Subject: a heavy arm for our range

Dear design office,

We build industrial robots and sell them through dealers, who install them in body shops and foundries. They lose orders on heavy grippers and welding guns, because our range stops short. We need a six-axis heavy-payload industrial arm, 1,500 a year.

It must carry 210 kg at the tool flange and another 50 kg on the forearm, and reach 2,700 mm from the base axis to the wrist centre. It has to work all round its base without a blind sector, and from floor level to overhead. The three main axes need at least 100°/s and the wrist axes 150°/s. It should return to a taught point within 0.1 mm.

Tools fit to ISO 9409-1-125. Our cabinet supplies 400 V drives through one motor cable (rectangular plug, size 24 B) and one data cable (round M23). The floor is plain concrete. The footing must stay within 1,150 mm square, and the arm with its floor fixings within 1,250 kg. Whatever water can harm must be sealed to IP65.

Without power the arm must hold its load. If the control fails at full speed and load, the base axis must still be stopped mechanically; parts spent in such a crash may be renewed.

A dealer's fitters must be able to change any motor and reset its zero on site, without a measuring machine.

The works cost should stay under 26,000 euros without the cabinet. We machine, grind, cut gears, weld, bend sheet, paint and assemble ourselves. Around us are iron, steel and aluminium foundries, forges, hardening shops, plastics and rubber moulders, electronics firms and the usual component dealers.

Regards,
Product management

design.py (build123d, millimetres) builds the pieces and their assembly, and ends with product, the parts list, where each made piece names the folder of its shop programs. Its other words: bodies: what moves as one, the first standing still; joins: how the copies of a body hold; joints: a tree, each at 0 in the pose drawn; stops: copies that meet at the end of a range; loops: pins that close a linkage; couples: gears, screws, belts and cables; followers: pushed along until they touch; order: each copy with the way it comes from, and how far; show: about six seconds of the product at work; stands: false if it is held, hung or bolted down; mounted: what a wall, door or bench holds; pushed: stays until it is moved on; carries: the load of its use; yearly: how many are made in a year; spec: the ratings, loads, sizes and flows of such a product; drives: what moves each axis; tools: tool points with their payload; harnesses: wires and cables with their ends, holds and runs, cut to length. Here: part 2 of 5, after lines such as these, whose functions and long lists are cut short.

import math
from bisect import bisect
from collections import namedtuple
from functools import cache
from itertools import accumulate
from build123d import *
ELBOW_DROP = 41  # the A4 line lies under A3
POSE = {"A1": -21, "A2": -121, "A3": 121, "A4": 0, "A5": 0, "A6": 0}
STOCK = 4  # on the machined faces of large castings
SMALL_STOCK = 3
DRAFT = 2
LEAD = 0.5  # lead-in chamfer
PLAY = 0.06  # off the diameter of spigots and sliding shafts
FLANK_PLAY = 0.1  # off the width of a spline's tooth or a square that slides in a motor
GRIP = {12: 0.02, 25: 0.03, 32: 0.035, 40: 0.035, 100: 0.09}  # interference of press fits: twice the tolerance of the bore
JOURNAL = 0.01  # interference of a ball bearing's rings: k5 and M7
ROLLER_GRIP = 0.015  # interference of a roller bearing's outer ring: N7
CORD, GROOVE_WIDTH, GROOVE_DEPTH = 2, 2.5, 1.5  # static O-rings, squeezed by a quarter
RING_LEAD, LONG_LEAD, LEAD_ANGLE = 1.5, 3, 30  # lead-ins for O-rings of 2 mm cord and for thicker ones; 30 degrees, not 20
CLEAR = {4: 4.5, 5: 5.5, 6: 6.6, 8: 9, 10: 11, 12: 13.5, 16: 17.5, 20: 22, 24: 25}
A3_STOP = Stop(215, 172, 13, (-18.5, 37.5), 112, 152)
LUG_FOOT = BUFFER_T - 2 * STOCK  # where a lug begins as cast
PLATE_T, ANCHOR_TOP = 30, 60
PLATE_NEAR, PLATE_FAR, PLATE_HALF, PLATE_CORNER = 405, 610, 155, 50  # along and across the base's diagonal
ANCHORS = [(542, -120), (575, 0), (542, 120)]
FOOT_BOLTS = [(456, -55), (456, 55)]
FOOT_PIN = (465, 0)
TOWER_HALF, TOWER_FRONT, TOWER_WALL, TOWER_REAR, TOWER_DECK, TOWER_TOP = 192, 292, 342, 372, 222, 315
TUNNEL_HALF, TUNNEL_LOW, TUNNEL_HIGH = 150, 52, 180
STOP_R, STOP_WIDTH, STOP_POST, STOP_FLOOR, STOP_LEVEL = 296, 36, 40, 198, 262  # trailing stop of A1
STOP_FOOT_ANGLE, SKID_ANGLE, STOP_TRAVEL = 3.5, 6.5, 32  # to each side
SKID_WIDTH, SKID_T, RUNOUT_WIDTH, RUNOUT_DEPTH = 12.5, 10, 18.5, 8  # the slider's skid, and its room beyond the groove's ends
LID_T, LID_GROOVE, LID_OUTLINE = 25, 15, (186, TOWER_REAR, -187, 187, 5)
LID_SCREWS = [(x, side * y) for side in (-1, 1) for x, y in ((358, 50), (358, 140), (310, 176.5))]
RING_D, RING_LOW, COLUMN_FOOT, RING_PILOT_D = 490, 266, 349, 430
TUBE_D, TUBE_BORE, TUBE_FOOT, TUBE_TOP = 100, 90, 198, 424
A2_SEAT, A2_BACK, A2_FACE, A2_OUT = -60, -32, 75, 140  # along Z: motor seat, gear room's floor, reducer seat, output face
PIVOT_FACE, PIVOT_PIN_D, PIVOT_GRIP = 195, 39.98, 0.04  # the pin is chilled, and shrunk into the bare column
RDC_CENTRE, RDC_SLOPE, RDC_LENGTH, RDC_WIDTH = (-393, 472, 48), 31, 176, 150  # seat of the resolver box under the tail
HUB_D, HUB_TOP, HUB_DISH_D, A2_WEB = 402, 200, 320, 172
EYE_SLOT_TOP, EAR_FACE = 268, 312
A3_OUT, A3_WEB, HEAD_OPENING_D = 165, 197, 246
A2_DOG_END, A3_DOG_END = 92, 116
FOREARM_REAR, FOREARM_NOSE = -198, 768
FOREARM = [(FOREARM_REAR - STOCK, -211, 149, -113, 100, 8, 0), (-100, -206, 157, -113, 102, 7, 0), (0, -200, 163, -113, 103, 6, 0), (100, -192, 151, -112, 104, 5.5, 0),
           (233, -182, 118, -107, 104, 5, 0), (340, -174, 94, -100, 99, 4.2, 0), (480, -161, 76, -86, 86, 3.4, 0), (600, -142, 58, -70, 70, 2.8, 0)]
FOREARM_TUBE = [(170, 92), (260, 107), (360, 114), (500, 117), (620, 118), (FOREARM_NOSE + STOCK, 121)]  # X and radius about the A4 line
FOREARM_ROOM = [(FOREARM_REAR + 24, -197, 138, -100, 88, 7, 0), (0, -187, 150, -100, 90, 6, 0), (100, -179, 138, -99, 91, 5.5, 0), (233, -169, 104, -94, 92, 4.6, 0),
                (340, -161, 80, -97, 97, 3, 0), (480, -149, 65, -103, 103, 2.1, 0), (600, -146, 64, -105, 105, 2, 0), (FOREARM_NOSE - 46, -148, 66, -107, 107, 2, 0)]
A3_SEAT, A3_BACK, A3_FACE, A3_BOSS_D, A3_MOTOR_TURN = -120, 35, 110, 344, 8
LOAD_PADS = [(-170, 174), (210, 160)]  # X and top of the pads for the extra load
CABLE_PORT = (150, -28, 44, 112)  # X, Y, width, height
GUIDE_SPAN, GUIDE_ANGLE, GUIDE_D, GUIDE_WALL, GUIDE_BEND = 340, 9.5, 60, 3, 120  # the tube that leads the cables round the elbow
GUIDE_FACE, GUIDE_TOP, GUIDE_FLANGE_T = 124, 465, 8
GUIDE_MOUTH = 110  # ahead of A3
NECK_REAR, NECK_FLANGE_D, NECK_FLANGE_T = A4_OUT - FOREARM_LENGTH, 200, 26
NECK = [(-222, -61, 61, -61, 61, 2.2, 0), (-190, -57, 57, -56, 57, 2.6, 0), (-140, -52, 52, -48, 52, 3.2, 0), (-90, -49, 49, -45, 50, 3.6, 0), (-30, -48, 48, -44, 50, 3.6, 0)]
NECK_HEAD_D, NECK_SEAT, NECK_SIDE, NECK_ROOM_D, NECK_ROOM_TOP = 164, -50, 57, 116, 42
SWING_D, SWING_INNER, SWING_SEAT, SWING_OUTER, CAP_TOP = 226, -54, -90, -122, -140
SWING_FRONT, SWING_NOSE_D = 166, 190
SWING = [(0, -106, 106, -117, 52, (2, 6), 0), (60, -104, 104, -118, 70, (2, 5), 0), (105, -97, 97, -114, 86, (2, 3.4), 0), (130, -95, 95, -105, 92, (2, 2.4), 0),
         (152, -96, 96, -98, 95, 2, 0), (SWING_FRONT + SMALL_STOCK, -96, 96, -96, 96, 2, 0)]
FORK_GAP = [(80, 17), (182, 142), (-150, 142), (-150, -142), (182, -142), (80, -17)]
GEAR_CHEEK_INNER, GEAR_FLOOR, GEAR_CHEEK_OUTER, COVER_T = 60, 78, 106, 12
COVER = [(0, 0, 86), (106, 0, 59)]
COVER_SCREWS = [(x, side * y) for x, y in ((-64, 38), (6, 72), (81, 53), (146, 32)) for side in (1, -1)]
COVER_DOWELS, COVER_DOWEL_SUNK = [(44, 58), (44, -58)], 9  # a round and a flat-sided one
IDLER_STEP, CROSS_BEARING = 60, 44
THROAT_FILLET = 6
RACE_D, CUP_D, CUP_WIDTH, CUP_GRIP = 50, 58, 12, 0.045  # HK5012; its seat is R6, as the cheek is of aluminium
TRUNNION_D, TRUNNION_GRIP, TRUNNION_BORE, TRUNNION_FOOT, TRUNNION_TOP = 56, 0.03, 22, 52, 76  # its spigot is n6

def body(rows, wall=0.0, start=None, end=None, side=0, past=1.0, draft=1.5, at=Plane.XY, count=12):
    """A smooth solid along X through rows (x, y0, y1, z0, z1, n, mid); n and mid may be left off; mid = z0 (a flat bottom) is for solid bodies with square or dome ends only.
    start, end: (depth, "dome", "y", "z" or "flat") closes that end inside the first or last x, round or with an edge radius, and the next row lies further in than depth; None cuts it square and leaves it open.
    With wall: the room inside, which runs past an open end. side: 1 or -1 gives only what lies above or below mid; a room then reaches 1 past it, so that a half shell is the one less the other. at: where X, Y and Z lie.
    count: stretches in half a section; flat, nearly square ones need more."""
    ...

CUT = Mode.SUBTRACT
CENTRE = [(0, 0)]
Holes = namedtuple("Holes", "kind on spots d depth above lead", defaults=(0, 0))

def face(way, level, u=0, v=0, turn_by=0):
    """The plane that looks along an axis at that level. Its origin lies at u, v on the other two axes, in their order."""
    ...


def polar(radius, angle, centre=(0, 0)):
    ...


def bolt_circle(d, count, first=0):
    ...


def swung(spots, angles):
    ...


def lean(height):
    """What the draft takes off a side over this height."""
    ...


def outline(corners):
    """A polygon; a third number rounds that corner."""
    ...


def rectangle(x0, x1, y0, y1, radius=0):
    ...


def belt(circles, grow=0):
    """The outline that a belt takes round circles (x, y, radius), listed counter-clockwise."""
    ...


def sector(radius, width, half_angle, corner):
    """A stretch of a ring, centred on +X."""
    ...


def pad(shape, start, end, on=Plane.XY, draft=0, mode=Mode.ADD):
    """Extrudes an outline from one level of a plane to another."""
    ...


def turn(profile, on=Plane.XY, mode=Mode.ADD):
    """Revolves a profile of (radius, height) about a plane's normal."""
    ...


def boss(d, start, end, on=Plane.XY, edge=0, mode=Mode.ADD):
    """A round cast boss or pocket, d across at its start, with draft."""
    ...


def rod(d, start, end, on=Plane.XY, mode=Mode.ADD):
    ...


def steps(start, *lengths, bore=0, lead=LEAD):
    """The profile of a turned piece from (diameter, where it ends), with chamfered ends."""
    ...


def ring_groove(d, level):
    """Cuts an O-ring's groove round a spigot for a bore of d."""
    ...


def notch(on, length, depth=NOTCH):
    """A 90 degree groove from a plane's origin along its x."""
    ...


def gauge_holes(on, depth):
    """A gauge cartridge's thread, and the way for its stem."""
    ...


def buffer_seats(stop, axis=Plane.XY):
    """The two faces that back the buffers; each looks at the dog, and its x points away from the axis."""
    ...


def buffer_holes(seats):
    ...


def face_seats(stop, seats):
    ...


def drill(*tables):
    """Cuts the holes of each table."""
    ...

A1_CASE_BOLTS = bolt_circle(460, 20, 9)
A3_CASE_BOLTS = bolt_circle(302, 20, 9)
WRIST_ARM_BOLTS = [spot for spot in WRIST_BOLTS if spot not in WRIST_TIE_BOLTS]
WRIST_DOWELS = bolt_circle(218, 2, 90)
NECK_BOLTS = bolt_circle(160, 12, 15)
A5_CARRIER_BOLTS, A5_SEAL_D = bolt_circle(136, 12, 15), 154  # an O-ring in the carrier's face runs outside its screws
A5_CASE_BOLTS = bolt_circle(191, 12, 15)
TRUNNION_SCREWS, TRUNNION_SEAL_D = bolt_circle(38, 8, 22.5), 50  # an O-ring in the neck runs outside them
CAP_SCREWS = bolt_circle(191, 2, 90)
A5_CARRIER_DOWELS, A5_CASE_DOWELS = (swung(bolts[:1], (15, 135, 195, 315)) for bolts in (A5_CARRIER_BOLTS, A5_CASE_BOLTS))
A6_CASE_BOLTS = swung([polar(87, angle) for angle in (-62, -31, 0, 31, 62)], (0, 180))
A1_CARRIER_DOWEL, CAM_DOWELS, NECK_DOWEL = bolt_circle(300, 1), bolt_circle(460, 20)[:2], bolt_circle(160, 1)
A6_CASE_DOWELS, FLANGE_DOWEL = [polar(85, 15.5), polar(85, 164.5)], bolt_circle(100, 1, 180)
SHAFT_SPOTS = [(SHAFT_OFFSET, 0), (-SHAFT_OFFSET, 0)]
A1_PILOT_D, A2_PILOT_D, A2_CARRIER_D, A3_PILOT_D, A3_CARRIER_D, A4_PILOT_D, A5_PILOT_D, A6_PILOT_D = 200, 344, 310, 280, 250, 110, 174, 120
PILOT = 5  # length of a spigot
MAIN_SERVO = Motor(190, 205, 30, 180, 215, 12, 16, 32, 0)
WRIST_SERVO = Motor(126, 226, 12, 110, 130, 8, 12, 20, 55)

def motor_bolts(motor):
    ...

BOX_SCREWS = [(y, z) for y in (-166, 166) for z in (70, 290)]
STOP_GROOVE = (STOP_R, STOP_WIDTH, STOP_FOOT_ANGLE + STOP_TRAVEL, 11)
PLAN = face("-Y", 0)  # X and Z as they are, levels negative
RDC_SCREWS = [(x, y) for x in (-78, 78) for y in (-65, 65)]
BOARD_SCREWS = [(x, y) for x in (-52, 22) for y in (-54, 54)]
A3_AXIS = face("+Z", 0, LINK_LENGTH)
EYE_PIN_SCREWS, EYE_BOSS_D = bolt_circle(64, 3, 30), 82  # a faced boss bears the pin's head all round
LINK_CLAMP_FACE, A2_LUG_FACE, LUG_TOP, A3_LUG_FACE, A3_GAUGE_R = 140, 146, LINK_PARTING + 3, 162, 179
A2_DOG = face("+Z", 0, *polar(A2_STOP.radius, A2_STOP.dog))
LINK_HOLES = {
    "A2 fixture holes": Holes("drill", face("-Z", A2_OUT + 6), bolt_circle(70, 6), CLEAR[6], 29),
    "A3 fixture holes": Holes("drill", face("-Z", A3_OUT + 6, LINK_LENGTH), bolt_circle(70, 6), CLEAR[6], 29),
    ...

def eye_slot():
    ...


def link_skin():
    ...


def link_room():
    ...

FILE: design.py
def make_link_arm():
    with BuildPart() as link:
        add(link_skin())
        add(link_room(), mode=CUT)
        add(eye_slot(), mode=CUT)
        rod(360, 120, A2_OUT - PILOT, mode=CUT)
        rod(64, A2_DOG_END - 10, A2_DOG_END, A2_DOG, CUT)
        rod(310, 140, A3_OUT - PILOT, A3_AXIS, CUT)
        drill(*LINK_HOLES.values())
    return link.part


# ================================================================ forearm
A4_AXIS = face("+X", 0, -ELBOW_DROP)
REAR_FACE = face("-X", FOREARM_REAR, -ELBOW_DROP)
A3_MOTOR_FACE = face("-Z", A3_SEAT, turn_by=A3_MOTOR_TURN)
GUIDE_AXIS = face("+Z", 0, *polar(GUIDE_SPAN, GUIDE_ANGLE))
GUIDE_SCREWS = bolt_circle(96, 2)
A3_BUFFERS, A3_LUG_MIDDLE = buffer_seats(A3_STOP), sum(A3_STOP.ends) / 2
A3_LUG = [*swung([(184, LUG_FOOT), (246, LUG_FOOT)], A3_STOP.ends[:1]), polar(232, A3_LUG_MIDDLE), *swung([(246, -LUG_FOOT), (184, -LUG_FOOT)], A3_STOP.ends[1:]), polar(186, A3_LUG_MIDDLE)]
A3_NOTCH = face("+Z", A3_FACE, *polar(A3_GAUGE_R - 6, POSE["A3"]), POSE["A3"])
A3_SEAL_DEPTH, ARM_EARTH = 11, face("-Z", 9, 44, -28)
A3_GAUGE, ARM_POST, REAR_POST, A3_PAD_T = polar(A3_GAUGE_R, POSE["A3"]), (262, -62), (0, -84), 38
A3_PLUG_FACE, A3_DRAIN_FACE, PLUG_FLAT = face("+Y", 168, 0, 80), face("-Y", -168, 0, 80), 14
REAR_PORT_Z = -74
SLACK_POST = face("-Z", 18, 156, 0)  # behind the port, for the clamp that holds the slack of the A6 leads
ARM_BOSS_FACES = Holes("mill", face("+Z", A3_FACE + STOCK), [A3_GAUGE, ARM_POST], 34, STOCK)
FOREARM_HOLES = {
    "A3 pilot": Holes("seat", face("+Z", A3_FACE), CENTRE, A3_PILOT_D, 20, lead=LONG_LEAD),
    "A3 screws": Holes("tap", face("+Z", A3_FACE), A3_CASE_BOLTS, 12, 28),
    "A3 shaft seal": Holes("seat", face("+Z", A3_BACK), CENTRE, 47, A3_SEAL_DEPTH, 1),
    "A3 shaft way": Holes("flat", face("+Z", A3_BACK - A3_SEAL_DEPTH), CENTRE, 40, 5),
    "A3 motor pilot": Holes("seat", A3_MOTOR_FACE, CENTRE, MAIN_SERVO.spigot, PILOT + 1, lead=RING_LEAD),
    "A3 motor screws": Holes("tap", A3_MOTOR_FACE, motor_bolts(MAIN_SERVO), 12, 22),
    "rear motor pilots": Holes("seat", REAR_FACE, SHAFT_SPOTS, WRIST_SERVO.spigot, 25, lead=RING_LEAD),
    "rear motor screws": Holes("through", REAR_FACE, [(u + x, y) for u, _ in SHAFT_SPOTS for x, y in motor_bolts(WRIST_SERVO)], 8, 24),
    "rear cable way": Holes("flat", REAR_FACE, [(0, -REAR_PORT_Z)], 44, 25),
    "wrist screws": Holes("tap", A4_AXIS.offset(FOREARM_NOSE), WRIST_ARM_BOLTS, 10, 33),
    "wrist dowels": Holes("ream", A4_AXIS.offset(FOREARM_NOSE), WRIST_DOWELS, 8, 16),
    **buffer_holes(A3_BUFFERS),
    "earth stud": Holes("tap", ARM_EARTH, CENTRE, 8, 11),
    "slack clamp": Holes("tap", SLACK_POST, CENTRE, 10, 20),
    "clamp screw": Holes("drill", face("+Z", A3_FACE), [ARM_POST], CLEAR[10], 31),
    "fixture holes": Holes("drill", face("+Z", A3_FACE), [A3_CASE_BOLTS[k] for k in (-2, -1, 0)], CLEAR[8], 82, STOCK),
    "rear clamp": Holes("through", face("-Z", A3_SEAT + PILOT + 1, *REAR_POST), CENTRE, 10, A3_PAD_T - PILOT - 1),
    "oil plug": Holes("through", A3_PLUG_FACE, CENTRE, 18, 36),
    "oil drain": Holes("through", A3_DRAIN_FACE, CENTRE, 18, 36, 30),
    **{f"{name} load pad": Holes("tap", face("+Y", top, x), [(0, -32), (0, 32)], 12, 18) for name, (x, top) in zip(("rear", "front"), LOAD_PADS)},
    "guide seat": Holes("mill", GUIDE_AXIS.offset(GUIDE_FACE), CENTRE, GUIDE_D + 1, 12),
    "guide screws": Holes("tap", GUIDE_AXIS.offset(GUIDE_FACE), GUIDE_SCREWS, 10, 22),
}


@cache
def forearm_skin():
    with BuildPart() as skin:
        add(body(FOREARM))
        with BuildSketch(face("+Z", 0, 0, -ELBOW_DROP).rotated((35, 0, 0))):
            with BuildLine():
                side = Spline(*FOREARM_TUBE)
                Polyline(side @ 1, (FOREARM_TUBE[-1][0], 0), (FOREARM_TUBE[0][0], 0), side @ 0)
            make_face()
        revolve(axis=Axis(A4_AXIS.origin, A4_AXIS.z_dir))
        pad(outline([(*corner, 8) for corner in A3_LUG]), 0, A3_STOP.high, draft=DRAFT)
        for spot, d in ((A3_GAUGE, 34), (ARM_POST, 38)):
            boss(d, 0, A3_FACE + STOCK, face("+Z", 0, *spot))
        pad(rectangle(-24, 16, 100, 168, 14), 0, -84, draft=DRAFT)
        turn([(0, -70), (120, -70), (A3_BOSS_D / 2 - 14, -40, 40), (A3_BOSS_D / 2 + 2, 0), (A3_BOSS_D / 2 - 2, A3_FACE + STOCK), (0, A3_FACE + STOCK)])
        pad(rectangle(-101, 101, -101, 101, 18), -25, STOCK, A3_MOTOR_FACE, DRAFT)
        pad(belt([(-48, 0, 16), (0, -2, 40), (48, 0, 16), (0, 2, 40)], 4), 0, GUIDE_FACE + STOCK, GUIDE_AXIS, DRAFT)
        for x, top in LOAD_PADS:
            for side in (1, -1):
                pad(rectangle(x - 23, x + 23, 80, top + STOCK, 6), 0, side * 52, draft=DRAFT)
        boss(A3_PILOT_D - 2 * STOCK, A3_FACE + STOCK + 1, A3_BACK, edge=8, mode=CUT)
    return skin.part


@cache
def forearm_room():
    x, y, width, height = CABLE_PORT
    with BuildPart() as room:
        add(body(FOREARM_ROOM))
        rod(28, 0, -14, ARM_EARTH, CUT)
        rod(26, 0, -80, SLACK_POST, CUT)
        rod(36, A3_FACE - 30, 130, face("+Z", 0, *ARM_POST), CUT)
        turn([(0, A3_BACK - 14), (146, A3_BACK - 14, 12), (152, 56), (168, 68), (168, 130), (0, 130)], mode=CUT)
        pad(rectangle(-97, 97, -97, 97, 18), -A3_PAD_T, 0, A3_MOTOR_FACE, mode=CUT)
        rod(34, -32, 26, A3_DRAIN_FACE, CUT)
        rod(MAIN_SERVO.spigot - 40, -45, STOCK, A3_MOTOR_FACE)
        rod(GUIDE_D - 4, 0, GUIDE_FACE + STOCK, GUIDE_AXIS)
        pad(belt([(x, y - (height - width) / 2, width / 2), (x, y + (height - width) / 2, width / 2)]), -70, -124)
        rod(180, FOREARM_NOSE - 60, FOREARM_NOSE + STOCK, A4_AXIS)
        for u, _ in SHAFT_SPOTS:
            rod(42, FOREARM_NOSE - 60, FOREARM_NOSE + STOCK, face("+X", 0, u - ELBOW_DROP))
            rod(WRIST_SERVO.spigot - 2 * STOCK, FOREARM_REAR - STOCK, FOREARM_REAR + 25, face("+X", 0, u - ELBOW_DROP))
    return room.part


def make_forearm():
    with BuildPart() as forearm:
        add(forearm_skin())
        add(forearm_room(), mode=CUT)
        split(bisect_by=face("+X", FOREARM_REAR))
        split(bisect_by=face("-X", FOREARM_NOSE))
        rod(A3_BOSS_D + 2, A3_FACE, A3_FACE + 10, mode=CUT)
        face_seats(A3_STOP, A3_BUFFERS)
        drill(ARM_BOSS_FACES)
        notch(A3_NOTCH, 24)
        rod(134, GUIDE_FACE, GUIDE_FACE + 10, GUIDE_AXIS, CUT)
        split(bisect_by=face("+Z", A3_SEAT))
        for x, top in LOAD_PADS:
            pad(rectangle(-30, 30, -60, 60), 0, 10, face("+Y", top, x), mode=CUT)
        pad(rectangle(-40, 40, -40, PLUG_FLAT), 0, 10, A3_PLUG_FACE, mode=CUT)
        drill(*FOREARM_HOLES.values())
    return forearm.part


# ================================================================ neck and swing housing
ALONG = face("+X", 0)
NECK_BEARING, NECK_CAP_FACE = 62, 77  # the mitre gears are pressed on through a capped bore in the head's front
A5_GAUGE, A5_GAUGE_SEAT = (-100, 34), 42
NECK_HOLES = {
    "pilot": Holes("seat", face("-X", NECK_REAR), CENTRE, A4_PILOT_D, PILOT + 1, lead=RING_LEAD),
    "flange screws": Holes("drill", face("-X", NECK_REAR), NECK_BOLTS, CLEAR[10], NECK_FLANGE_T + 1),
    "mouth": Holes("mill", face("-X", NECK_REAR + PILOT + 1), CENTRE, 70, 58),
    "bearing way": Holes("flat", face("-X", NECK_REAR + PILOT + 59), CENTRE, 48, -NECK_REAR - PILOT - 59 - NECK_BEARING - 13),
    "shaft bearing": Holes("seat", face("-X", -NECK_BEARING - 13), CENTRE, 47 - JOURNAL, 13, 1),
    "flange dowel": Holes("ream", face("-X", NECK_REAR), NECK_DOWEL, 10, 14),
    "hub way": Holes("flat", face("-X", -NECK_BEARING), CENTRE, 43, 14),
    "cap face": Holes("mill", face("+X", NECK_HEAD_D / 2), CENTRE, 55, NECK_HEAD_D / 2 - NECK_CAP_FACE),
    "cap seat": Holes("seat", face("+X", NECK_CAP_FACE), CENTRE, 52, 8),
    "press way": Holes("flat", face("+X", NECK_CAP_FACE - 8), CENTRE, 50, 19),
    "gear room": Holes("seat", face("-Z", NECK_SEAT), CENTRE, NECK_ROOM_D, NECK_ROOM_TOP - NECK_SEAT, lead=RING_LEAD),
    "carrier screws": Holes("tap", face("-Z", NECK_SEAT), A5_CARRIER_BOLTS, 10, 18),
    "carrier dowels": Holes("ream", face("-Z", NECK_SEAT), A5_CARRIER_DOWELS, 10, 14),
    "trunnion seat": Holes("seat", face("+Z", NECK_SIDE), CENTRE, TRUNNION_D, PILOT),
    "trunnion screws": Holes("through", face("+Z", TRUNNION_FOOT), TRUNNION_SCREWS, 5, TRUNNION_FOOT - NECK_ROOM_TOP),
    "cross shaft bearing": Holes("seat", face("+Z", TRUNNION_FOOT), CENTRE, 28 - JOURNAL, TRUNNION_FOOT - CROSS_BEARING),
    "cross shaft way": Holes("flat", face("+Z", CROSS_BEARING), CENTRE, 23, 3),
    "oil plug": Holes("through", face("+Y", 53, -188), CENTRE, 18, 21, 6),
    "oil drain": Holes("through", face("-Y", -53, -188), CENTRE, 18, 21, 6),
    "gauge seat": Holes("flat", face("+Z", A5_GAUGE_SEAT + 10, *A5_GAUGE), CENTRE, 20, 10),
    **gauge_holes(face("+Z", A5_GAUGE_SEAT, *A5_GAUGE), A5_GAUGE_SEAT + 1),
    "gauge way": Holes("flat", face("-Z", -46, *A5_GAUGE), CENTRE, 10, 46),
}


@cache
def neck_skin():
    flange_front = NECK_REAR + NECK_FLANGE_T
    with BuildPart() as skin:
        add(body(NECK))
        with BuildPart():
            turn([(0, NECK_REAR - 8), (NECK_FLANGE_D / 2 + 1, NECK_REAR - 8), (NECK_FLANGE_D / 2 - 9, flange_front + 8), (0, flange_front + 8)], ALONG)
            wedge = [(NECK_REAR - 5, 0), (NECK_REAR - 2.5, -110), (flange_front + 2.5, -110), (flange_front + 5, 0), (flange_front + 2.5, 110), (NECK_REAR - 2.5, 110)]
            pad(outline(wedge), -110, 110, PLAN, mode=Mode.INTERSECT)
        turn([(0, NECK_SEAT - SMALL_STOCK), (NECK_HEAD_D / 2 - 1.5, NECK_SEAT - SMALL_STOCK), (NECK_HEAD_D / 2, 0), (NECK_HEAD_D / 2 - 2, NECK_SIDE + SMALL_STOCK, 10), (0, NECK_SIDE + SMALL_STOCK)])
    return skin.part


def make_neck():
    with BuildPart() as neck:
        add(neck_skin())
        split(bisect_by=face("+X", NECK_REAR))
        turn(steps(NECK_REAR + NECK_FLANGE_T, (220, NECK_REAR + NECK_FLANGE_T + 8), bore=138, lead=0), ALONG, CUT)
        rod(NECK_HEAD_D + 6, NECK_SEAT - 10, NECK_SEAT, mode=CUT)
        rod(NECK_HEAD_D + 6, NECK_SIDE, NECK_SIDE + 10, mode=CUT)
        drill(*NECK_HOLES.values())
        turn(steps(TRUNNION_FOOT - GROOVE_DEPTH, (TRUNNION_SEAL_D + GROOVE_WIDTH, TRUNNION_FOOT), bore=TRUNNION_SEAL_D - GROOVE_WIDTH, lead=0), mode=CUT)
    return neck.part


NECK_SEAL_D, NECK_SEAL_TOP = 28, NECK_SIDE - 0.5
TRUNNION_STEPS = steps(TRUNNION_FOOT, (TRUNNION_D + TRUNNION_GRIP, NECK_SIDE), (RACE_D, TRUNNION_TOP), lead=0.8)
TRUNNION = [*TRUNNION_STEPS[:3], (RACE_D / 2, NECK_SIDE + 2.5), *TRUNNION_STEPS[4:-2], (TRUNNION_BORE / 2, TRUNNION_TOP), (TRUNNION_BORE / 2, NECK_SEAL_TOP + 3),
            (NECK_SEAL_D / 2, NECK_SEAL_TOP), (NECK_SEAL_D / 2, TRUNNION_FOOT + LEAD), (NECK_SEAL_D / 2 + LEAD, TRUNNION_FOOT)]
TRUNNION_HOLES = Holes("drill", face("+Z", TRUNNION_TOP), TRUNNION_SCREWS, CLEAR[5], TRUNNION_TOP - TRUNNION_FOOT)


def make_trunnion():
    return turned(TRUNNION, TRUNNION_HOLES)


TRAIN = [(k * IDLER_STEP, 0) for k in range(3)]
GEAR_POCKET = [(*TRAIN[0], 34), (*TRAIN[2], 34)]
MITRE_POCKET = (-27, 27, -30, 41, 9)  # in the nose: Y and Z, corner radius
MITRE_POCKET_FLOOR = 93
NOSE_ROOM = [(103, -24, 8), (128, -48, 8), (146, -48, 4), (146, 48, 4), (128, 48, 8), (103, 24, 8)]
CAP_SEAT_D = 209
THROATS = [Plane((104.5, side * 45.5, 0), x_dir=(0, 0, 1), z_dir=(*polar(1, side * 141), 0)) for side in (1, -1)]  # the oil plugs lie sunk between the cheeks

SWING_HOLES = {
    "cap seat": Holes("seat", face("-Z", SWING_OUTER), CENTRE, CAP_SEAT_D, SWING_SEAT - SWING_OUTER, lead=RING_LEAD),
    "A5 pilot": Holes("seat", face("-Z", SWING_SEAT), CENTRE, A5_PILOT_D, SWING_INNER - SWING_SEAT + 1, lead=RING_LEAD),
    "A5 screws": Holes("tap", face("-Z", SWING_SEAT), A5_CASE_BOLTS, 8, 20),
    "cap screws": Holes("drill", face("-Z", SWING_SEAT), CAP_SCREWS, CLEAR[6], SWING_INNER - SWING_SEAT + 1),
    "cap screw seals": Holes("flat", face("-Z", SWING_SEAT), CAP_SCREWS, 6 + 2 * GROOVE_DEPTH, GROOVE_WIDTH + 0.3),  # an O-ring round each plain shank, shut in by the reducer's flange
    "A5 dowels": Holes("ream", face("-Z", SWING_SEAT), A5_CASE_DOWELS, 8, 14),
    "A6 pilot": Holes("seat", face("+X", SWING_FRONT), CENTRE, A6_PILOT_D, PILOT + 3, lead=RING_LEAD),
    "A6 screws": Holes("tap", face("+X", SWING_FRONT), A6_CASE_BOLTS, 6, 14),
    "cover screws": Holes("tap", face("+Z", GEAR_CHEEK_OUTER), COVER_SCREWS, 6, 15),
    "cover dowels": Holes("ream", face("+Z", GEAR_CHEEK_OUTER), COVER_DOWELS, 6, 10),
    "cheek bearing": Holes("seat", face("+Z", GEAR_FLOOR), CENTRE, CUP_D - CUP_GRIP, GEAR_FLOOR - GEAR_CHEEK_INNER + 1),
    "idler bearing": Holes("seat", face("+Z", GEAR_FLOOR), TRAIN[1:2], 28 - JOURNAL, 8),
    "idler relief": Holes("flat", face("+Z", GEAR_FLOOR - 8), TRAIN[1:2], 23, 2),
    "last shaft bearing": Holes("seat", face("+Z", GEAR_FLOOR), TRAIN[2:], 28 - JOURNAL, GEAR_FLOOR - CROSS_BEARING),
    "last shaft way": Holes("flat", face("+Z", CROSS_BEARING), TRAIN[2:], 23, 6),
    "oil plug": Holes("through", THROATS[0], CENTRE, 18, 19, 2),
    "oil drain": Holes("through", THROATS[1], CENTRE, 18, 19, 2),
    "A6 dowels": Holes("ream", face("+X", SWING_FRONT), A6_CASE_DOWELS, 10, 14),
    "A5 notch": Holes("blind", face("+Z", SWING_INNER, *A5_GAUGE), CENTRE, 6, 0.2, 1),  # a drilled cone, as no mill reaches past the gear cheek
}


@cache
def swing_skin():
    with BuildPart() as skin:
        add(body(SWING))
        boss(SWING_D + 2, SWING_INNER + 6, SWING_OUTER - SMALL_STOCK)
        pad(belt(COVER, 3), GEAR_CHEEK_INNER - 6, GEAR_CHEEK_OUTER + SMALL_STOCK, draft=DRAFT)
        pad(belt(GEAR_POCKET, -SMALL_STOCK), GEAR_CHEEK_OUTER + SMALL_STOCK, GEAR_FLOOR + SMALL_STOCK, draft=DRAFT, mode=CUT)
    return skin.part


@cache
def swing_room():
    with BuildPart() as room:
        pad(outline(FORK_GAP), SWING_INNER, GEAR_CHEEK_INNER)
        fillet(room.edges().filter_by(Plane.XY).sort_by(Axis.X)[-6:], THROAT_FILLET)
        rod(NECK_HEAD_D + 6, SWING_INNER, GEAR_CHEEK_INNER)
        turn(steps(SWING_OUTER - SMALL_STOCK, (CAP_SEAT_D - 2 * SMALL_STOCK, SWING_SEAT - SMALL_STOCK), (A5_PILOT_D - 2 * SMALL_STOCK, SWING_INNER), lead=0))
        pad(outline(NOSE_ROOM), -72, MITRE_POCKET[3] - SMALL_STOCK)
        rod(A6_PILOT_D - 14, SWING_FRONT - 22, SWING_FRONT + SMALL_STOCK, ALONG)
    return room.part


def make_swing_housing():
    with BuildPart() as swing:
        add(swing_skin())
        add(swing_room(), mode=CUT)
        split(bisect_by=face("-X", SWING_FRONT))
        split(bisect_by=face("+Z", SWING_OUTER))
        split(bisect_by=face("-Z", GEAR_CHEEK_OUTER))
        pad(belt(GEAR_POCKET), GEAR_FLOOR, GEAR_CHEEK_OUTER, mode=CUT)
        pad(rectangle(*MITRE_POCKET), MITRE_POCKET_FLOOR, SWING_FRONT, ALONG, mode=CUT)
        drill(*SWING_HOLES.values())
    return swing.part


# ================================================================ floor plate, A1 stop, connector box, cable tube
PLATE_OUTLINE = [(u, side * v) for side in (-1, 1) for u, v in ((PLATE_NEAR, PLATE_HALF - PLATE_CORNER), (PLATE_NEAR + PLATE_CORNER, PLATE_HALF),
                                                               (PLATE_FAR - PLATE_CORNER, PLATE_HALF), (PLATE_FAR, PLATE_HALF - PLATE_CORNER))[::-side]]
PLATE_HOLES = {
    "anchors": Holes("drill", face("+Z", PLATE_T), ANCHORS, CLEAR[16], PLATE_T),
    "bolts": Holes("through", face("+Z", PLATE_T), FOOT_BOLTS, 24, PLATE_T),
    "pin": Holes("ream", face("+Z", PLATE_T), [FOOT_PIN], 20, PLATE_T + 1),
}


def make_floor_plate():
    with BuildPart() as plate:
        pad(outline([(*corner, 12) for corner in PLATE_OUTLINE]), 0, PLATE_T)
        drill(*PLATE_HOLES.values())
    return plate.part


# If the loaded, stretched arm meets the A1 stop at full speed, a sleeve of mild steel folds up, and halts arm and motor within thirteen degrees, even if the drive still pushes.
# The drive's own peak leaves the sleeve straight. After a crash slider and cam are renewed
CRUSH_D, CRUSH_WALL, CRUSH_LENGTH, A1_BUFFER_T = 50, 4.5, 94, 6
SLIDER_FOOT, SLIDER_FOOT_H, SLIDER_HEAD_H = (STOP_R, STOP_WIDTH - 0.4, STOP_FOOT_ANGLE, 12), TOWER_DECK - STOP_FLOOR + 3, LID_GROOVE + 1
SLIDER_T, SLIDER_H, SLIDER_WEDGE = 56, TOWER_TOP + LID_GROOVE - STOP_FLOOR - 1, 17
SLIDER_PLAN = [(STOP_R + out * SLIDER_T / 2, side * (STOP_POST + out * SLIDER_T * math.tan(math.radians(SLIDER_WEDGE))) / 2) for out, side in ((-1, -1), (1, -1), (1, 1), (-1, 1))]
CRUSH_SEATS = [Plane((STOP_R, side * STOP_POST / 2, STOP_LEVEL), x_dir=(0, 0, 1), z_dir=(*polar(1, side * (90 + SLIDER_WEDGE)), 0)) for side in (1, -1)]
LID_WAY = (STOP_R, STOP_WIDTH + 1, *STOP_GROOVE[2:])  # wider by the play of the lid's screws
LID_HOLES = Holes("drill", face("+Z", LID_T), LID_SCREWS, CLEAR[10], LID_T)


def skid_outline():
    """It runs on the groove's inner wall, and keeps the short foot from cocking."""
    with BuildSketch(mode=Mode.PRIVATE) as skid:
        add(sector(*SLIDER_FOOT))
        add(sector(STOP_R - (STOP_WIDTH - SKID_WIDTH) / 2 + PLAY, SKID_WIDTH, SKID_ANGLE, 3))
        fillet([skid.vertices().sort_by_distance((*polar(STOP_R - STOP_WIDTH / 2 + SKID_WIDTH, side * STOP_FOOT_ANGLE), 0))[0] for side in (1, -1)], 5.5)
    return skid.face()


def make_stop_slider():
    """The cam drags it along, so that A1 turns more than once round. Its foot runs in the base's groove and its head in the lid's, and both bear at the ends"""
    with BuildPart() as slider:
        pad(sector(*SLIDER_FOOT), 0, SLIDER_H)
        pad(skid_outline(), SLIDER_FOOT_H - SKID_T, SLIDER_FOOT_H)
        pad(outline(SLIDER_PLAN), SLIDER_FOOT_H, SLIDER_H - SLIDER_HEAD_H)
    return slider.part


def make_crush_sleeve():
    return ring(CRUSH_D - 2 * CRUSH_WALL, CRUSH_D, CRUSH_LENGTH)


CAM_T, CAM_SEAT_D, CAM_BOLTS = 30, RING_D + 6, A1_CASE_BOLTS[:2] + A1_CASE_BOLTS[-2:]
CAM_PARTING, CAM_FLANK, CAM_HALF, FIT_BOLT_D = STOP_LEVEL - RING_LOW + CAM_T, 6, 32, 13  # the nose's flanks and the flange's ends lie so many degrees to each side
CAM_SIDE = [(261, 22), (256, 58, 60), (*polar(247, CAM_HALF), 8), polar(200, CAM_HALF)]
CAM_NOSE = [(269, CAM_PARTING - 4, 19.5), (294, CAM_PARTING, 28)]
CAM_LIP_END, CAM_RUNOUT_D = 26, 50  # at this angle the facing runs out through the rim, so that the cast lip ends square
CAM_PLAY = 0.25  # for the errors of the reducer's holes; in a crash the cam slips by half of it, and all six shanks bear
CAM_HOLES = Holes("seat", face("+Z", CAM_T), CAM_BOLTS, FIT_BOLT_D + CAM_PLAY, CAM_T + 1)
CAM_DOWEL_HOLES = Holes("seat", face("+Z", CAM_T), CAM_DOWELS, 16 + CAM_PLAY, CAM_T + 1)


def cam_skin():
    with BuildSketch(mode=Mode.PRIVATE) as flange:
        add(outline(CAM_SIDE + [(x, -y, *radius) for x, y, *radius in CAM_SIDE[::-1]]))
        Circle(214, mode=CUT)
    with BuildPart() as skin:
        for end in (-15, 55):
            pad(outline([polar(radius, side * CAM_FLANK) for radius, side in ((240, -1), (335, -1), (335, 1), (240, 1))]), CAM_PARTING, end, draft=DRAFT)
        pad(belt(CAM_NOSE), -40, 40, Plane.XZ, mode=Mode.INTERSECT)
        for end in (-SMALL_STOCK, CAM_T + SMALL_STOCK):
            pad(flange.face(), CAM_PARTING, end, draft=DRAFT)
    return skin.part


def make_stop_cam():
    with BuildPart() as cam:
        add(cam_skin())
        for seat in (face("-Z", 0), face("+Z", CAM_T)):
            rod(CAM_SEAT_D, 0, SMALL_STOCK, seat, CUT)
            drill(Holes("mill", seat.offset(SMALL_STOCK), [polar(CAM_SEAT_D / 2, side * CAM_LIP_END) for side in (1, -1)], CAM_RUNOUT_D, SMALL_STOCK))
        drill(CAM_HOLES, CAM_DOWEL_HOLES)
    return cam.part


def lid_blank():
    with BuildSketch(mode=Mode.PRIVATE) as blank:
        add(rectangle(*LID_OUTLINE))
        Circle(RING_D / 2 + 6, mode=CUT)
    return blank.face()


def make_stop_lid():
    with BuildPart() as lid:
        pad(lid_blank(), 0, LID_T)
        pad(sector(*LID_WAY), 0, LID_GROOVE, mode=CUT)
        drill(LID_HOLES)
    return lid.part


BOX_HALF, BOX_LOW, BOX_HIGH, BOX_TOP_DEPTH, BOX_SLOPE, BOX_T, BOX_LIP = 188, 35, 340, 92, 18, 3, 26
BOX_SLANT = (BOX_HIGH - BOX_LOW) / math.cos(math.radians(BOX_SLOPE))
BOX_LOW_DEPTH = BOX_TOP_DEPTH + BOX_SLANT * math.sin(math.radians(BOX_SLOPE))
BOX_GAP = 2 * BOX_T + 1  # from the outside to where a side wall begins
# The connector plate's seat: its x runs down the slope from the top edge.
PANEL = Plane((TOWER_REAR + BOX_TOP_DEPTH, 0, BOX_HIGH), x_dir=(math.sin(math.radians(BOX_SLOPE)), 0, -math.cos(math.radians(BOX_SLOPE))),
              z_dir=(math.cos(math.radians(BOX_SLOPE)), 0, math.sin(math.radians(BOX_SLOPE))))
CLINCH = {4: (5.4, 7.9), 5: (6.4, 8.7)}  # shank and body of self-clinching nuts
PANEL_HOLES = Holes("drill", PANEL, [(x, y) for x in (17, BOX_SLANT - 17) for y in (-165, 0, 165)], CLINCH[5][0], BOX_T)
MOTOR_SOCKET, DATA_SOCKET, EARTH_STUD = (102, -92), (190, -140), (240, 90)
X30_GLAND, X30_DEPTH = 36, 28  # where the cable set leaves the motor connector's back shell
SOCKET_HOLES = Holes("drill", face("+Z", BOX_T, *MOTOR_SOCKET), [(x, y) for x in (-65, 65) for y in (-16, 16)], CLINCH[4][0], BOX_T)  # heavy-duty housing, size 24 B


def make_connector_box():
    side_view = Plane((TOWER_REAR, 0, 0), x_dir=(1, 0, 0), z_dir=(0, -1, 0))
    t, wide = BOX_T, BOX_HALF - BOX_GAP

    def on_slope(down, inward):
        point = PANEL.from_local_coords((down, 0, -inward))
        return point.X - TOWER_REAR, point.Z

    def at_height(z, inward):
        return BOX_TOP_DEPTH + (BOX_HIGH - z) * math.tan(math.radians(BOX_SLOPE)) - inward / math.cos(math.radians(BOX_SLOPE)), z

    with BuildPart() as box:
        pad(outline([on_slope(BOX_LIP, 0), (*at_height(BOX_HIGH, 0), 2 * t), (0, BOX_HIGH, 2 * t), (0, BOX_LOW, 2 * t), (*at_height(BOX_LOW, 0), 2 * t), on_slope(BOX_SLANT - BOX_LIP, 0),
                     on_slope(BOX_SLANT - BOX_LIP, t), (*at_height(BOX_LOW + t, t), t), (t, BOX_LOW + t, t), (t, BOX_HIGH - t, t), (*at_height(BOX_HIGH - t, t), t), on_slope(BOX_LIP, t)]),
            -wide, wide, side_view)
        with BuildPart():
            pad(outline([(220, BOX_HALF), (0, BOX_HALF, 2 * t), (0, -BOX_HALF, 2 * t), (220, -BOX_HALF), (220, t - BOX_HALF), (t, t - BOX_HALF, t), (t, BOX_HALF - t, t), (220, BOX_HALF - t)]),
                BOX_LOW + BOX_GAP, BOX_HIGH - BOX_GAP, face("+Z", 0, TOWER_REAR))
            for side in (1, -1):  # beyond the bend, the side walls are as high as the box
                pad(rectangle(BOX_GAP + t, 220, BOX_LOW, BOX_HIGH), side * (BOX_HALF - t), side * BOX_HALF, side_view)
            split(bisect_by=PANEL, keep=Keep.BOTTOM)
        for low, depth in ((BOX_LOW, BOX_LOW_DEPTH), (BOX_HIGH - t, BOX_TOP_DEPTH)):  # and roof and floor as wide
            pad(rectangle(BOX_GAP + t, depth - 12, low, low + t), t + 0.5 - BOX_HALF, BOX_HALF - t - 0.5, side_view)
        pad(rectangle(-TUNNEL_HALF, TUNNEL_HALF, TUNNEL_LOW, TUNNEL_HIGH, 20), 0, t, face("+X", TOWER_REAR), mode=CUT)
        drill(Holes("drill", face("+X", TOWER_REAR + t), BOX_SCREWS, CLEAR[8], t), PANEL_HOLES)
    return box.part


def connector_plate_blank():
    with BuildSketch(mode=Mode.PRIVATE) as blank:
        add(rectangle(0, BOX_SLANT, -BOX_HALF, BOX_HALF, 4))
        with Locations(MOTOR_SOCKET):
            RectangleRounded(112, 35, 2, mode=CUT)
        for spots, d in ((PANEL_HOLES.spots, 6), ([DATA_SOCKET], 20.5), ([EARTH_STUD], CLEAR[8])):
            with Locations(*spots):
                Circle(d / 2, mode=CUT)
    return blank.face()


def make_connector_plate():
    with BuildPart() as plate:
        pad(connector_plate_blank(), 0, BOX_T)
        drill(SOCKET_HOLES)
    return plate.part


def turned(profile, *tables, groove=None):
    with BuildPart() as piece:
        turn(profile)
        if groove:
            ring_groove(*groove)
        drill(*tables)
    return piece.part


CABLE_TUBE, TUBE_GROOVE = steps(0, (TUBE_D, TUBE_TOP - TUBE_FOOT), bore=TUBE_BORE, lead=1), 12


def make_cable_tube():
    return turned(CABLE_TUBE, groove=(TUBE_D, TUBE_GROOVE))


# ================================================================ resolver box and cable guide
RDC_WALL, RDC_FLANGE, RDC_FILLET = 3, 4, 1.5
GASKET_T, GASKET_GAP, SLEEVE_D = 3, 2, 8  # the sleeves round the screws stop the cover when the foam is squeezed by a third
RDC_RIDGE = [(-72, 0), (-62, 52, 8), (-36, 82, 10), (70, 12, 6), (72, 0)]
RDC_HOLLOW = [(-69, 0), (-59.2, 50.6, 5), (-35.4, 78, 7), (67.2, 10.2, 3), (69, 0)]
BOARD = (-60, 30, -60, 60)
BOARD_T, BOARD_POST = 1.6, 30
BOARD_SOCKETS, BOARD_DATA_SOCKET = [(x, y) for x in (-47, -30) for y in (-27, 0, 27)], (21, 0)
DATA_CABLE_D, RESOLVER_CABLE_D, ENTRY_T, POST_SEAL_T = 5, 5.4, 3, 1
BOARD_LEVEL = ENTRY_T + POST_SEAL_T + BOARD_POST + BOARD_T
ENTRY_GLANDS = [(-29, 0), *((x, y) for x in (-5, 19) for y in (27, 0, -27))]  # in the order of the board's sockets
GASKET_OUTLINE, GASKET_WINDOW = (-RDC_LENGTH / 2, RDC_LENGTH / 2, -RDC_WIDTH / 2, RDC_WIDTH / 2, 10), (-68, 68, -66, 66, 4)
DATA_CORES = ["+24V", "GND", "TX+", "TX-", "RX+", "RX-", "SCREEN"]


def resolver_cores(axis):
    return ["EXC+", "EXC-", f"SIN{axis}+", f"SIN{axis}-", f"COS{axis}+", f"COS{axis}-", f"TEMP{axis}", "GND", "SCREEN"]


def rdc_roof(corners, half, edge):
    """A gable across the box, whose ends lean in by the draft and have an edge of that radius."""
    with BuildPart(mode=Mode.PRIVATE) as roof:
        pad(outline(corners), -half, half, Plane.XZ)
        pad(outline([(-half, 0), (half, 0), (half - lean(90), 90), (lean(90) - half, 90)]), -90, 90, Plane.YZ, mode=Mode.INTERSECT)
        ends = roof.faces().sort_by(Axis.Y)
        fillet([rim for end in (ends[0], ends[-1]) for rim in end.edges().sort_by(Axis.Z)[1:]], edge)
    return roof.part


def rdc_room():
    return rdc_roof(RDC_HOLLOW, RDC_WIDTH / 2 - 5 - RDC_WALL, RDC_FILLET)


def make_resolver_cover():
    with BuildPart() as cover:
        pad(rectangle(*GASKET_OUTLINE), 0, RDC_FLANGE, draft=1)
        add(rdc_roof(RDC_RIDGE, RDC_WIDTH / 2 - 5, RDC_FILLET + RDC_WALL))
        fillet(cover.faces().filter_by(Plane.XY).sort_by(Axis.Z)[-1].inner_wires()[0].edges(), RDC_FILLET)
        add(rdc_room(), mode=CUT)
        drill(Holes("drill", face("+Z", RDC_FLANGE), RDC_SCREWS, SLEEVE_D + 0.3, RDC_FLANGE))
    return cover.part


def make_resolver_gasket():
    with BuildPart() as gasket:
        pad(rectangle(*GASKET_OUTLINE), 0, GASKET_T)
        pad(rectangle(*GASKET_WINDOW), 0, GASKET_T, mode=CUT)
        drill(Holes("drill", face("+Z", GASKET_T), RDC_SCREWS, SLEEVE_D, GASKET_T))
    return gasket.part


def make_entry_plate():
    """The floor of the resolver box. The cover's gasket, a gland for each cable and a bonded washer under each post seal on it, so that nothing has to seal on the casting"""
    with BuildPart() as plate:
        pad(rectangle(*GASKET_OUTLINE), 0, ENTRY_T)
        drill(*(Holes("drill", face("+Z", ENTRY_T), spots, d, ENTRY_T) for spots, d in ((ENTRY_GLANDS, 12.2), (RDC_SCREWS, CLEAR[6]), (BOARD_SCREWS, CLEAR[4]))))
    return plate.part


def make_resolver_board():
    with BuildPart() as board:
        pad(rectangle(*BOARD), 0, BOARD_T)
        drill(Holes("drill", face("+Z", BOARD_T), BOARD_SCREWS, 4.3, BOARD_T))
    return board.part


GUIDE_START = GUIDE_FACE - 10
GUIDE_FLANGE = [(-48, 0, 14), (0, -2, 38), (48, 0, 14), (0, 2, 38)]


def make_cable_guide():
    """It stands on the forearm and points at A3. From its mouth the hose swings in a free bow into the link arm's head."""
    with BuildPart() as guide:
        with BuildLine(Plane.XZ):
            FilletPolyline((GUIDE_SPAN, GUIDE_START), (GUIDE_SPAN, GUIDE_TOP), (GUIDE_MOUTH, GUIDE_TOP), radius=GUIDE_BEND)
        with BuildSketch(face("+Z", GUIDE_START, GUIDE_SPAN)):
            Circle(GUIDE_D / 2)
            Circle(GUIDE_D / 2 - GUIDE_WALL, mode=CUT)
        sweep()
    return guide.part


def make_guide_flange():
    with BuildPart() as flange:
        pad(belt(GUIDE_FLANGE), 0, GUIDE_FLANGE_T)
        top = face("+Z", GUIDE_FLANGE_T)
        drill(Holes("drill", top, CENTRE, GUIDE_D + 0.4, GUIDE_FLANGE_T), Holes("drill", top, GUIDE_SCREWS, CLEAR[10], GUIDE_FLANGE_T))
    return flange.part


# ================================================================ counterbalance: X from its rear pivot to the rod eye
BALANCE_Z, BORE_D, BARREL_D, ROD_D, PIN_D, EYE_BEARING = 235, 60, 70, 35, 40, (40, 68, 38)
REAR_EYE_R, REAR_EYE_FLAT, REAR_EYE_T, BARREL_START, BARREL_END = 70, 72, 76, 66, 366
BARREL_SEAT_D, GLAND_D, SPOT_FACE, SEAL_RING = 69.6, 63, 2, 1.5  # the manifold is wider than the barrel, so that the piston's seal passes the gallery untouched
MANIFOLD_REAR, MANIFOLD_FRONT, MANIFOLD_HALF, MANIFOLD_T, GALLERY_X = 345, 410, 124, 80, 374
PORT_OFFSET, PORT_TILT = 98, 8
ROD_LENGTH, ROD_EYE_R, ROD_EYE_FLAT, ROD_EYE_T, PISTON_T = 408, 50, 75, EYE_BEARING[2], 46
GLAND_BOLTS = swung([polar(42, -35), polar(42, 35)], (0, 180))
PORTS = [Plane((MANIFOLD_REAR + 3, side * PORT_OFFSET, 0), x_dir=(0, 0, 1), z_dir=(*polar(1, 180 - side * PORT_TILT), 0)) for side in (1, -1)]
GALLERY_ENDS = [face("+Y", MANIFOLD_HALF - SPOT_FACE, GALLERY_X), face("-Y", SPOT_FACE - MANIFOLD_HALF, GALLERY_X)]
GAUGE_PORT, FILLING_PORT = (face("+Z", MANIFOLD_T / 2 - SPOT_FACE, GALLERY_X, side * 66) for side in (1, -1))
BREATHER_PORT = Plane(Rot(0, 0, -62) * face("+X", REAR_EYE_R, 20).location)  # vents the room behind the piston
REAR_EYE_OUTLINE = [(0, 0, REAR_EYE_R), (REAR_EYE_FLAT - 5, -38, 5), (REAR_EYE_FLAT - 5, 38, 5)]
REAR_EYE_HOLES = {
    "bearing seat": Holes("seat", face("+Z", REAR_EYE_T / 2), CENTRE, EYE_BEARING[1] - ROLLER_GRIP, REAR_EYE_T + 0.5),
    "barrel seat": Holes("mill", face("+X", REAR_EYE_FLAT), CENTRE, BARREL_D + 0.4, REAR_EYE_FLAT - BARREL_START),
}
VENT_HOLES = [Holes("blind", face("+X", BARREL_START, -26), CENTRE, 6, 29), Holes("tap", BREATHER_PORT, CENTRE, 10, 13), Holes("blind", BREATHER_PORT, CENTRE, 6, 31)]
MANIFOLD_OUTLINE = [(MANIFOLD_REAR, -MANIFOLD_HALF, 4), (392, -MANIFOLD_HALF, 4), (MANIFOLD_FRONT + SMALL_STOCK, -46, 10), (MANIFOLD_FRONT + SMALL_STOCK, 46, 10),
                    (392, MANIFOLD_HALF, 4), (MANIFOLD_REAR, MANIFOLD_HALF, 4)]
MANIFOLD_HOLES = {
    "bore": Holes("seat", face("+X", MANIFOLD_FRONT), CENTRE, GLAND_D, MANIFOLD_FRONT - BARREL_END, lead=LONG_LEAD),
    "gland screws": Holes("tap", face("+X", MANIFOLD_FRONT), GLAND_BOLTS, 10, 18),
    "barrel seat": Holes("seat", face("-X", MANIFOLD_REAR), CENTRE, BARREL_SEAT_D, BARREL_END - MANIFOLD_REAR),
    **{f"seal face {k}": Holes("flat", on.offset(SPOT_FACE), CENTRE, 28, SPOT_FACE) for k, on in enumerate((*GALLERY_ENDS, GAUGE_PORT, FILLING_PORT), 1)},
    **{f"plug {k}": Holes("tap", end, CENTRE, 18, 15) for k, end in enumerate(GALLERY_ENDS, 1)},
    **{f"gallery {k}": Holes("drill", end, CENTRE, 12.5, 96) for k, end in enumerate(GALLERY_ENDS, 1)},
    **{f"port face {k}": Holes("flat", port.offset(6), CENTRE, 36, 6) for k, port in enumerate(PORTS, 1)},
    **{f"port {k}": Holes("tap", port, CENTRE, 18, 20) for k, port in enumerate(PORTS, 1)},
    "gauge port": Holes("tap", GAUGE_PORT, CENTRE, 18, 30),
    "filling port": Holes("tap", FILLING_PORT, CENTRE, 18, 30),
}
ROD_EYE_OUTLINE = [(0, 0, ROD_EYE_R), *((4 - ROD_EYE_FLAT - SMALL_STOCK, y, 4) for y in (20, -20))]  # the rod's seat is faced, square to its thread
ROD_EYE_HOLES = {
    "bearing seat": Holes("seat", face("+Z", ROD_EYE_T / 2), CENTRE, EYE_BEARING[1] - ROLLER_GRIP, ROD_EYE_T + 0.5),
    "stud": Holes("tap", face("-X", -ROD_EYE_FLAT), CENTRE, 20, 28),
}
ROD_HOLES = [Holes("tap", face("-Z", 0), CENTRE, 20, 35), Holes("tap", face("+Z", ROD_LENGTH), CENTRE, 20, 35)]
ROD_FLATS, ROD_FLATS_START = 30, ROD_LENGTH - 18  # for a spanner; they stay 65 outside the wiper
# Piston and rod run on rings of guide tape, with 0.2 a side between the metals. The lip seals' grooves are to ISO 5597, the wiper's to ISO 6195.
PISTON_R, GLAND_R, GLAND_BORE_R, SOCKET_R = BORE_D / 2 - 0.2, (GLAND_D - PLAY) / 2, ROD_D / 2 + 0.2, ROD_D / 2 + 0.02
PISTON_SEAT, PISTON_FLOOR, GLAND_START = 14, 30, -24  # where the screw's head and the rod's end bear
Groove = namedtuple("Groove", "d start end")
PISTON_GUIDES, PISTON_SEAL, SOCKET_RING = [Groove(57, 3, 12.7), Groove(57, 33, 42.7)], Groove(50, 19, 27), Groove(39.6, 36, 40)
GLAND_RING, ROD_GUIDE, ROD_SEALS, WIPER = Groove(56.4, -14.7, -9.3), Groove(38, -21, -6), [Groove(43, -2, 4.3), Groove(43, 9, 15.3)], Groove(43, 22, 27)


def grooved(r, *grooves):
    """The points of a rising profile at radius r, through its grooves."""
    return [point for d, start, end in grooves for point in ((r, start), (d / 2, start), (d / 2, end), (r, end))]


PISTON = [(16, 0), (PISTON_R - 1, 0), (PISTON_R, 1), *grooved(PISTON_R, PISTON_GUIDES[0], PISTON_SEAL, PISTON_GUIDES[1]), (PISTON_R, PISTON_T - 1), (PISTON_R - 1, PISTON_T),
          (SOCKET_R + LEAD, PISTON_T), (SOCKET_R, PISTON_T - LEAD), *grooved(SOCKET_R, SOCKET_RING)[::-1], (SOCKET_R, PISTON_FLOOR), (11, PISTON_FLOOR), (11, PISTON_SEAT), (16, PISTON_SEAT)]
GLAND = [(GLAND_BORE_R + 1, GLAND_START), (GLAND_R - 1, GLAND_START), (GLAND_R, GLAND_START + 1), *grooved(GLAND_R, GLAND_RING), (GLAND_R, 0), (51, 0), (52, 1), (52, 14), (51, 15), (28, 15), (28, 29), (27, 30),
         (GLAND_BORE_R + 1, 30), (GLAND_BORE_R, 29), *grooved(GLAND_BORE_R, ROD_GUIDE, *ROD_SEALS, WIPER)[::-1], (GLAND_BORE_R, GLAND_START + 1)]
GLAND_HOLES = Holes("drill", face("+Z", 15), GLAND_BOLTS, CLEAR[10], 15)
SEAL_LEAD = (3 * math.tan(math.radians(LEAD_ANGLE)), 3)  # across and along, where a lip or ring slides on
PISTON_ROD = [(0, 0), (ROD_D / 2 - SEAL_LEAD[0], 0), (ROD_D / 2, SEAL_LEAD[1]), (ROD_D / 2, ROD_LENGTH - SEAL_LEAD[1]), (ROD_D / 2 - SEAL_LEAD[0], ROD_LENGTH), (0, ROD_LENGTH)]
# The barrel is honed after the manifold is welded on. The rear eye is welded last, 16 behind the piston's travel.
BARREL_LENGTH, BARREL_SPIGOT, SPIGOT_R = BARREL_END - BARREL_START, MANIFOLD_REAR - 1 - BARREL_START, BARREL_SEAT_D / 2 - 0.01
BARREL = [(BORE_D / 2, 0), (BARREL_D / 2, 0), (BARREL_D / 2, BARREL_SPIGOT), (SPIGOT_R, BARREL_SPIGOT), (SPIGOT_R, BARREL_LENGTH), (BORE_D / 2 + SEAL_LEAD[0], BARREL_LENGTH), (BORE_D / 2, BARREL_LENGTH - SEAL_LEAD[1])]
PIVOT_END = BALANCE_Z + EYE_BEARING[2] + 0.3 - PIVOT_FACE  # the washer bears on the pin, and leaves the bearings their play
PIVOT_PIN = steps(-70, (PIVOT_PIN_D, PIVOT_END), lead=1)
PIVOT_PIN_HOLE = Holes("tap", face("+Z", PIVOT_END), CENTRE, 16, 28)  # for the retaining bolt, and a puller
EYE_PIN = steps(174, (PIN_D - 0.04, BALANCE_Z + EYE_BEARING[2] / 2 + 0.2), (48 - 0.04, EAR_FACE), (78, EAR_FACE + 8), lead=1)
EYE_PIN_HOLES = Holes("drill", face("+Z", EAR_FACE + 8), EYE_PIN_SCREWS, CLEAR[6], 8)
EYE_SPACER = steps(0, (46.5, BALANCE_Z - EYE_BEARING[2] / 2 - HUB_TOP + 2), bore=PIN_D + 0.2)


def make_rear_eye():
    with BuildPart() as eye:
        pad(belt(REAR_EYE_OUTLINE), -REAR_EYE_T / 2, REAR_EYE_T / 2)
        drill(*REAR_EYE_HOLES.values(), *VENT_HOLES)
    return eye.part


def make_barrel():
    return turned(BARREL)


def make_manifold():
    with BuildPart() as manifold:
        pad(outline(MANIFOLD_OUTLINE), -MANIFOLD_T / 2, MANIFOLD_T / 2)
        split(bisect_by=face("-X", MANIFOLD_FRONT))
        drill(*MANIFOLD_HOLES.values())
    return manifold.part


def make_gland():
    return turned(GLAND, GLAND_HOLES)


def make_piston():
    return turned(PISTON)


def make_piston_rod():
    with BuildPart() as piece:
        add(turned(PISTON_ROD, *ROD_HOLES))
        for angle in (0, 180):
            pad(rectangle(ROD_FLATS / 2, ROD_D, -ROD_D / 2, ROD_D / 2), ROD_FLATS_START, ROD_LENGTH, face("+Z", 0, turn_by=angle), mode=CUT)
    return piece.part


def make_rod_eye():
    with BuildPart() as eye:
        pad(belt(ROD_EYE_OUTLINE), -ROD_EYE_T / 2, ROD_EYE_T / 2)
        split(bisect_by=face("+X", -ROD_EYE_FLAT))
        drill(*ROD_EYE_HOLES.values())
    return eye.part


def make_pivot_pin():
    return turned(PIVOT_PIN, PIVOT_PIN_HOLE)


def make_eye_pin():
    return turned(EYE_PIN, EYE_PIN_HOLES)


def make_eye_spacer():
    return turned(EYE_SPACER)


Teeth = namedtuple("Teeth", "module count start end angle", defaults=(20,))
StraightSpline = namedtuple("StraightSpline", "count minor major width start end")
Key = namedtuple("Key", "width height length sunk")  # DIN 6885 A
SMALL_KEY, TRAIN_KEY, SHAFT_KEY, FLAT_KEY, MOTOR_KEY = Key(4, 4, 12, 2.5), Key(4, 4, 20, 2.5), Key(6, 6, 32, 3.5), Key(8, 5, 18, 3), Key(10, 8, 32, 5)
BACKLASH = 0.08  # of the module, on each wheel


def half_tooth(module, count, radius, angle=20):
    """Half the angle that an involute tooth takes at a radius."""
    involute = lambda a: math.tan(a) - a
    base = module * count / 2 * math.cos(math.radians(angle))
    return math.degrees((math.pi / 2 - BACKLASH) / count + involute(math.radians(angle)) - involute(math.acos(min(base / radius, 1))))


@cache
def gear_outline(module, count, angle=20):
    pitch = module * count / 2
    root, tip = pitch - 1.25 * module, pitch + module
    start = max(root, pitch * math.cos(math.radians(angle)))
    edges = []
    for k in range(count):
        point = lambda radius, side, tooth=k: polar(radius, 360 * tooth / count + side * half_tooth(module, count, radius, angle))
        for side in (-1, 1):
            edges.append(Edge.make_three_point_arc(*(point(r, side) for r in (start, 0.55 * start + 0.45 * tip, tip))))
            if start > root:
                edges.append(Edge.make_line(point(root, side), point(start, side)))
        edges += [Edge.make_line(point(tip, -1), point(tip, 1)), Edge.make_line(point(root, 1), point(root, -1, k + 1))]
    return Face(Wire(edges))


def tip_d(teeth):
    return teeth.module * (teeth.count + 2)


def spline_root(spline):
    """Where a flank of a straight-sided spline's first tooth meets its root. The tooth slides in the hub's slot."""
    half = (spline.width - FLANK_PLAY) / 2
    return math.sqrt((spline.minor / 2 - 0.1) ** 2 - half ** 2), half


def spline_angles(spline):
    return range(0, 360, 360 // spline.count)


def spline_bore(teeth):
    return teeth.module * (teeth.count - 1.5)


def spline_hub(teeth):
    """The corners of the hub that slides on an involute spline, with 0.025 on each flank."""
    pitch = teeth.module * teeth.count / 2
    flank = [(r, half_tooth(teeth.module, teeth.count, r, teeth.angle) + math.degrees(0.025 / r)) for r in (pitch + k * teeth.module for k in (-0.75, -0.4, 0, 0.4, 0.8, 1.15))]
    return [polar(r, 360 * k / teeth.count + side * half) for k in range(teeth.count) for side in (-1, 1) for r, half in flank[::-side]]


def cut_teeth(teeth):
    rod(tip_d(teeth) + 2, teeth.start, teeth.end, mode=CUT)
    pad(gear_outline(teeth.module, teeth.count, teeth.angle), teeth.start, teeth.end)


def keyway_top(key, d):
    return d / 2 + key.height - key.sunk + 0.3


def key_face(d, level):
    """Where a keyseat lies on a shaft along Z."""
    return Plane((d / 2, 0, level), x_dir=(0, 0, 1), z_dir=(1, 0, 0))


def key_shape(key, on, mode=Mode.ADD):
    half = (key.length - key.width) / 2
    pad(belt([(-half, 0, key.width / 2), (half, 0, key.width / 2)]), -key.sunk, key.height - key.sunk, on, mode=mode)


def hub_bore(d, start, end, key):
    turn([(0, start), (d / 2 + LEAD, start), (d / 2, start + LEAD), (d / 2, end - LEAD), (d / 2 + LEAD, end), (0, end)], mode=CUT)
    pad(rectangle(0, keyway_top(key, d), -key.width / 2, key.width / 2), start, end, mode=CUT)


# A wheel: its teeth, its hub's diameter and end, the shaft that it is pressed on, its key, and the interference.
Wheel = namedtuple("Wheel", "teeth hub_d hub_end shaft key grip")
A1_PINION = Wheel(Teeth(2, 30, 0, 24), 50, 40, 32, MOTOR_KEY, GRIP[32])
A1_CENTRE_TEETH = Teeth(2, 150, 362, 382)
# The A4 and A5 pairs run at up to 13.6 m/s. With a dynamic factor of 1.7 their flanks see 1100 MPa at the motors' peak, and bear 1500.
A4_WHEEL = Wheel(Teeth(2, 64, 0, 15), 54, 20, 40, FLAT_KEY, GRIP[40])
A5_WHEEL = Wheel(Teeth(2, 64, 0, 15), 36, 18, 25, FLAT_KEY, GRIP[25])
TRAIN_GEAR = Wheel(Teeth(2, 30, 0, 16), 22, 24, 12, TRAIN_KEY, 0)  # its bore is 12, and so 0.01 tight on the bearings' journal


def wheel(size):
    with BuildPart() as piece:
        pad(gear_outline(*size.teeth[:2]), 0, size.teeth.end)
        rod(size.hub_d, size.teeth.end, size.hub_end)
        hub_bore(size.shaft - size.grip, 0, size.hub_end, size.key)
    return piece.part
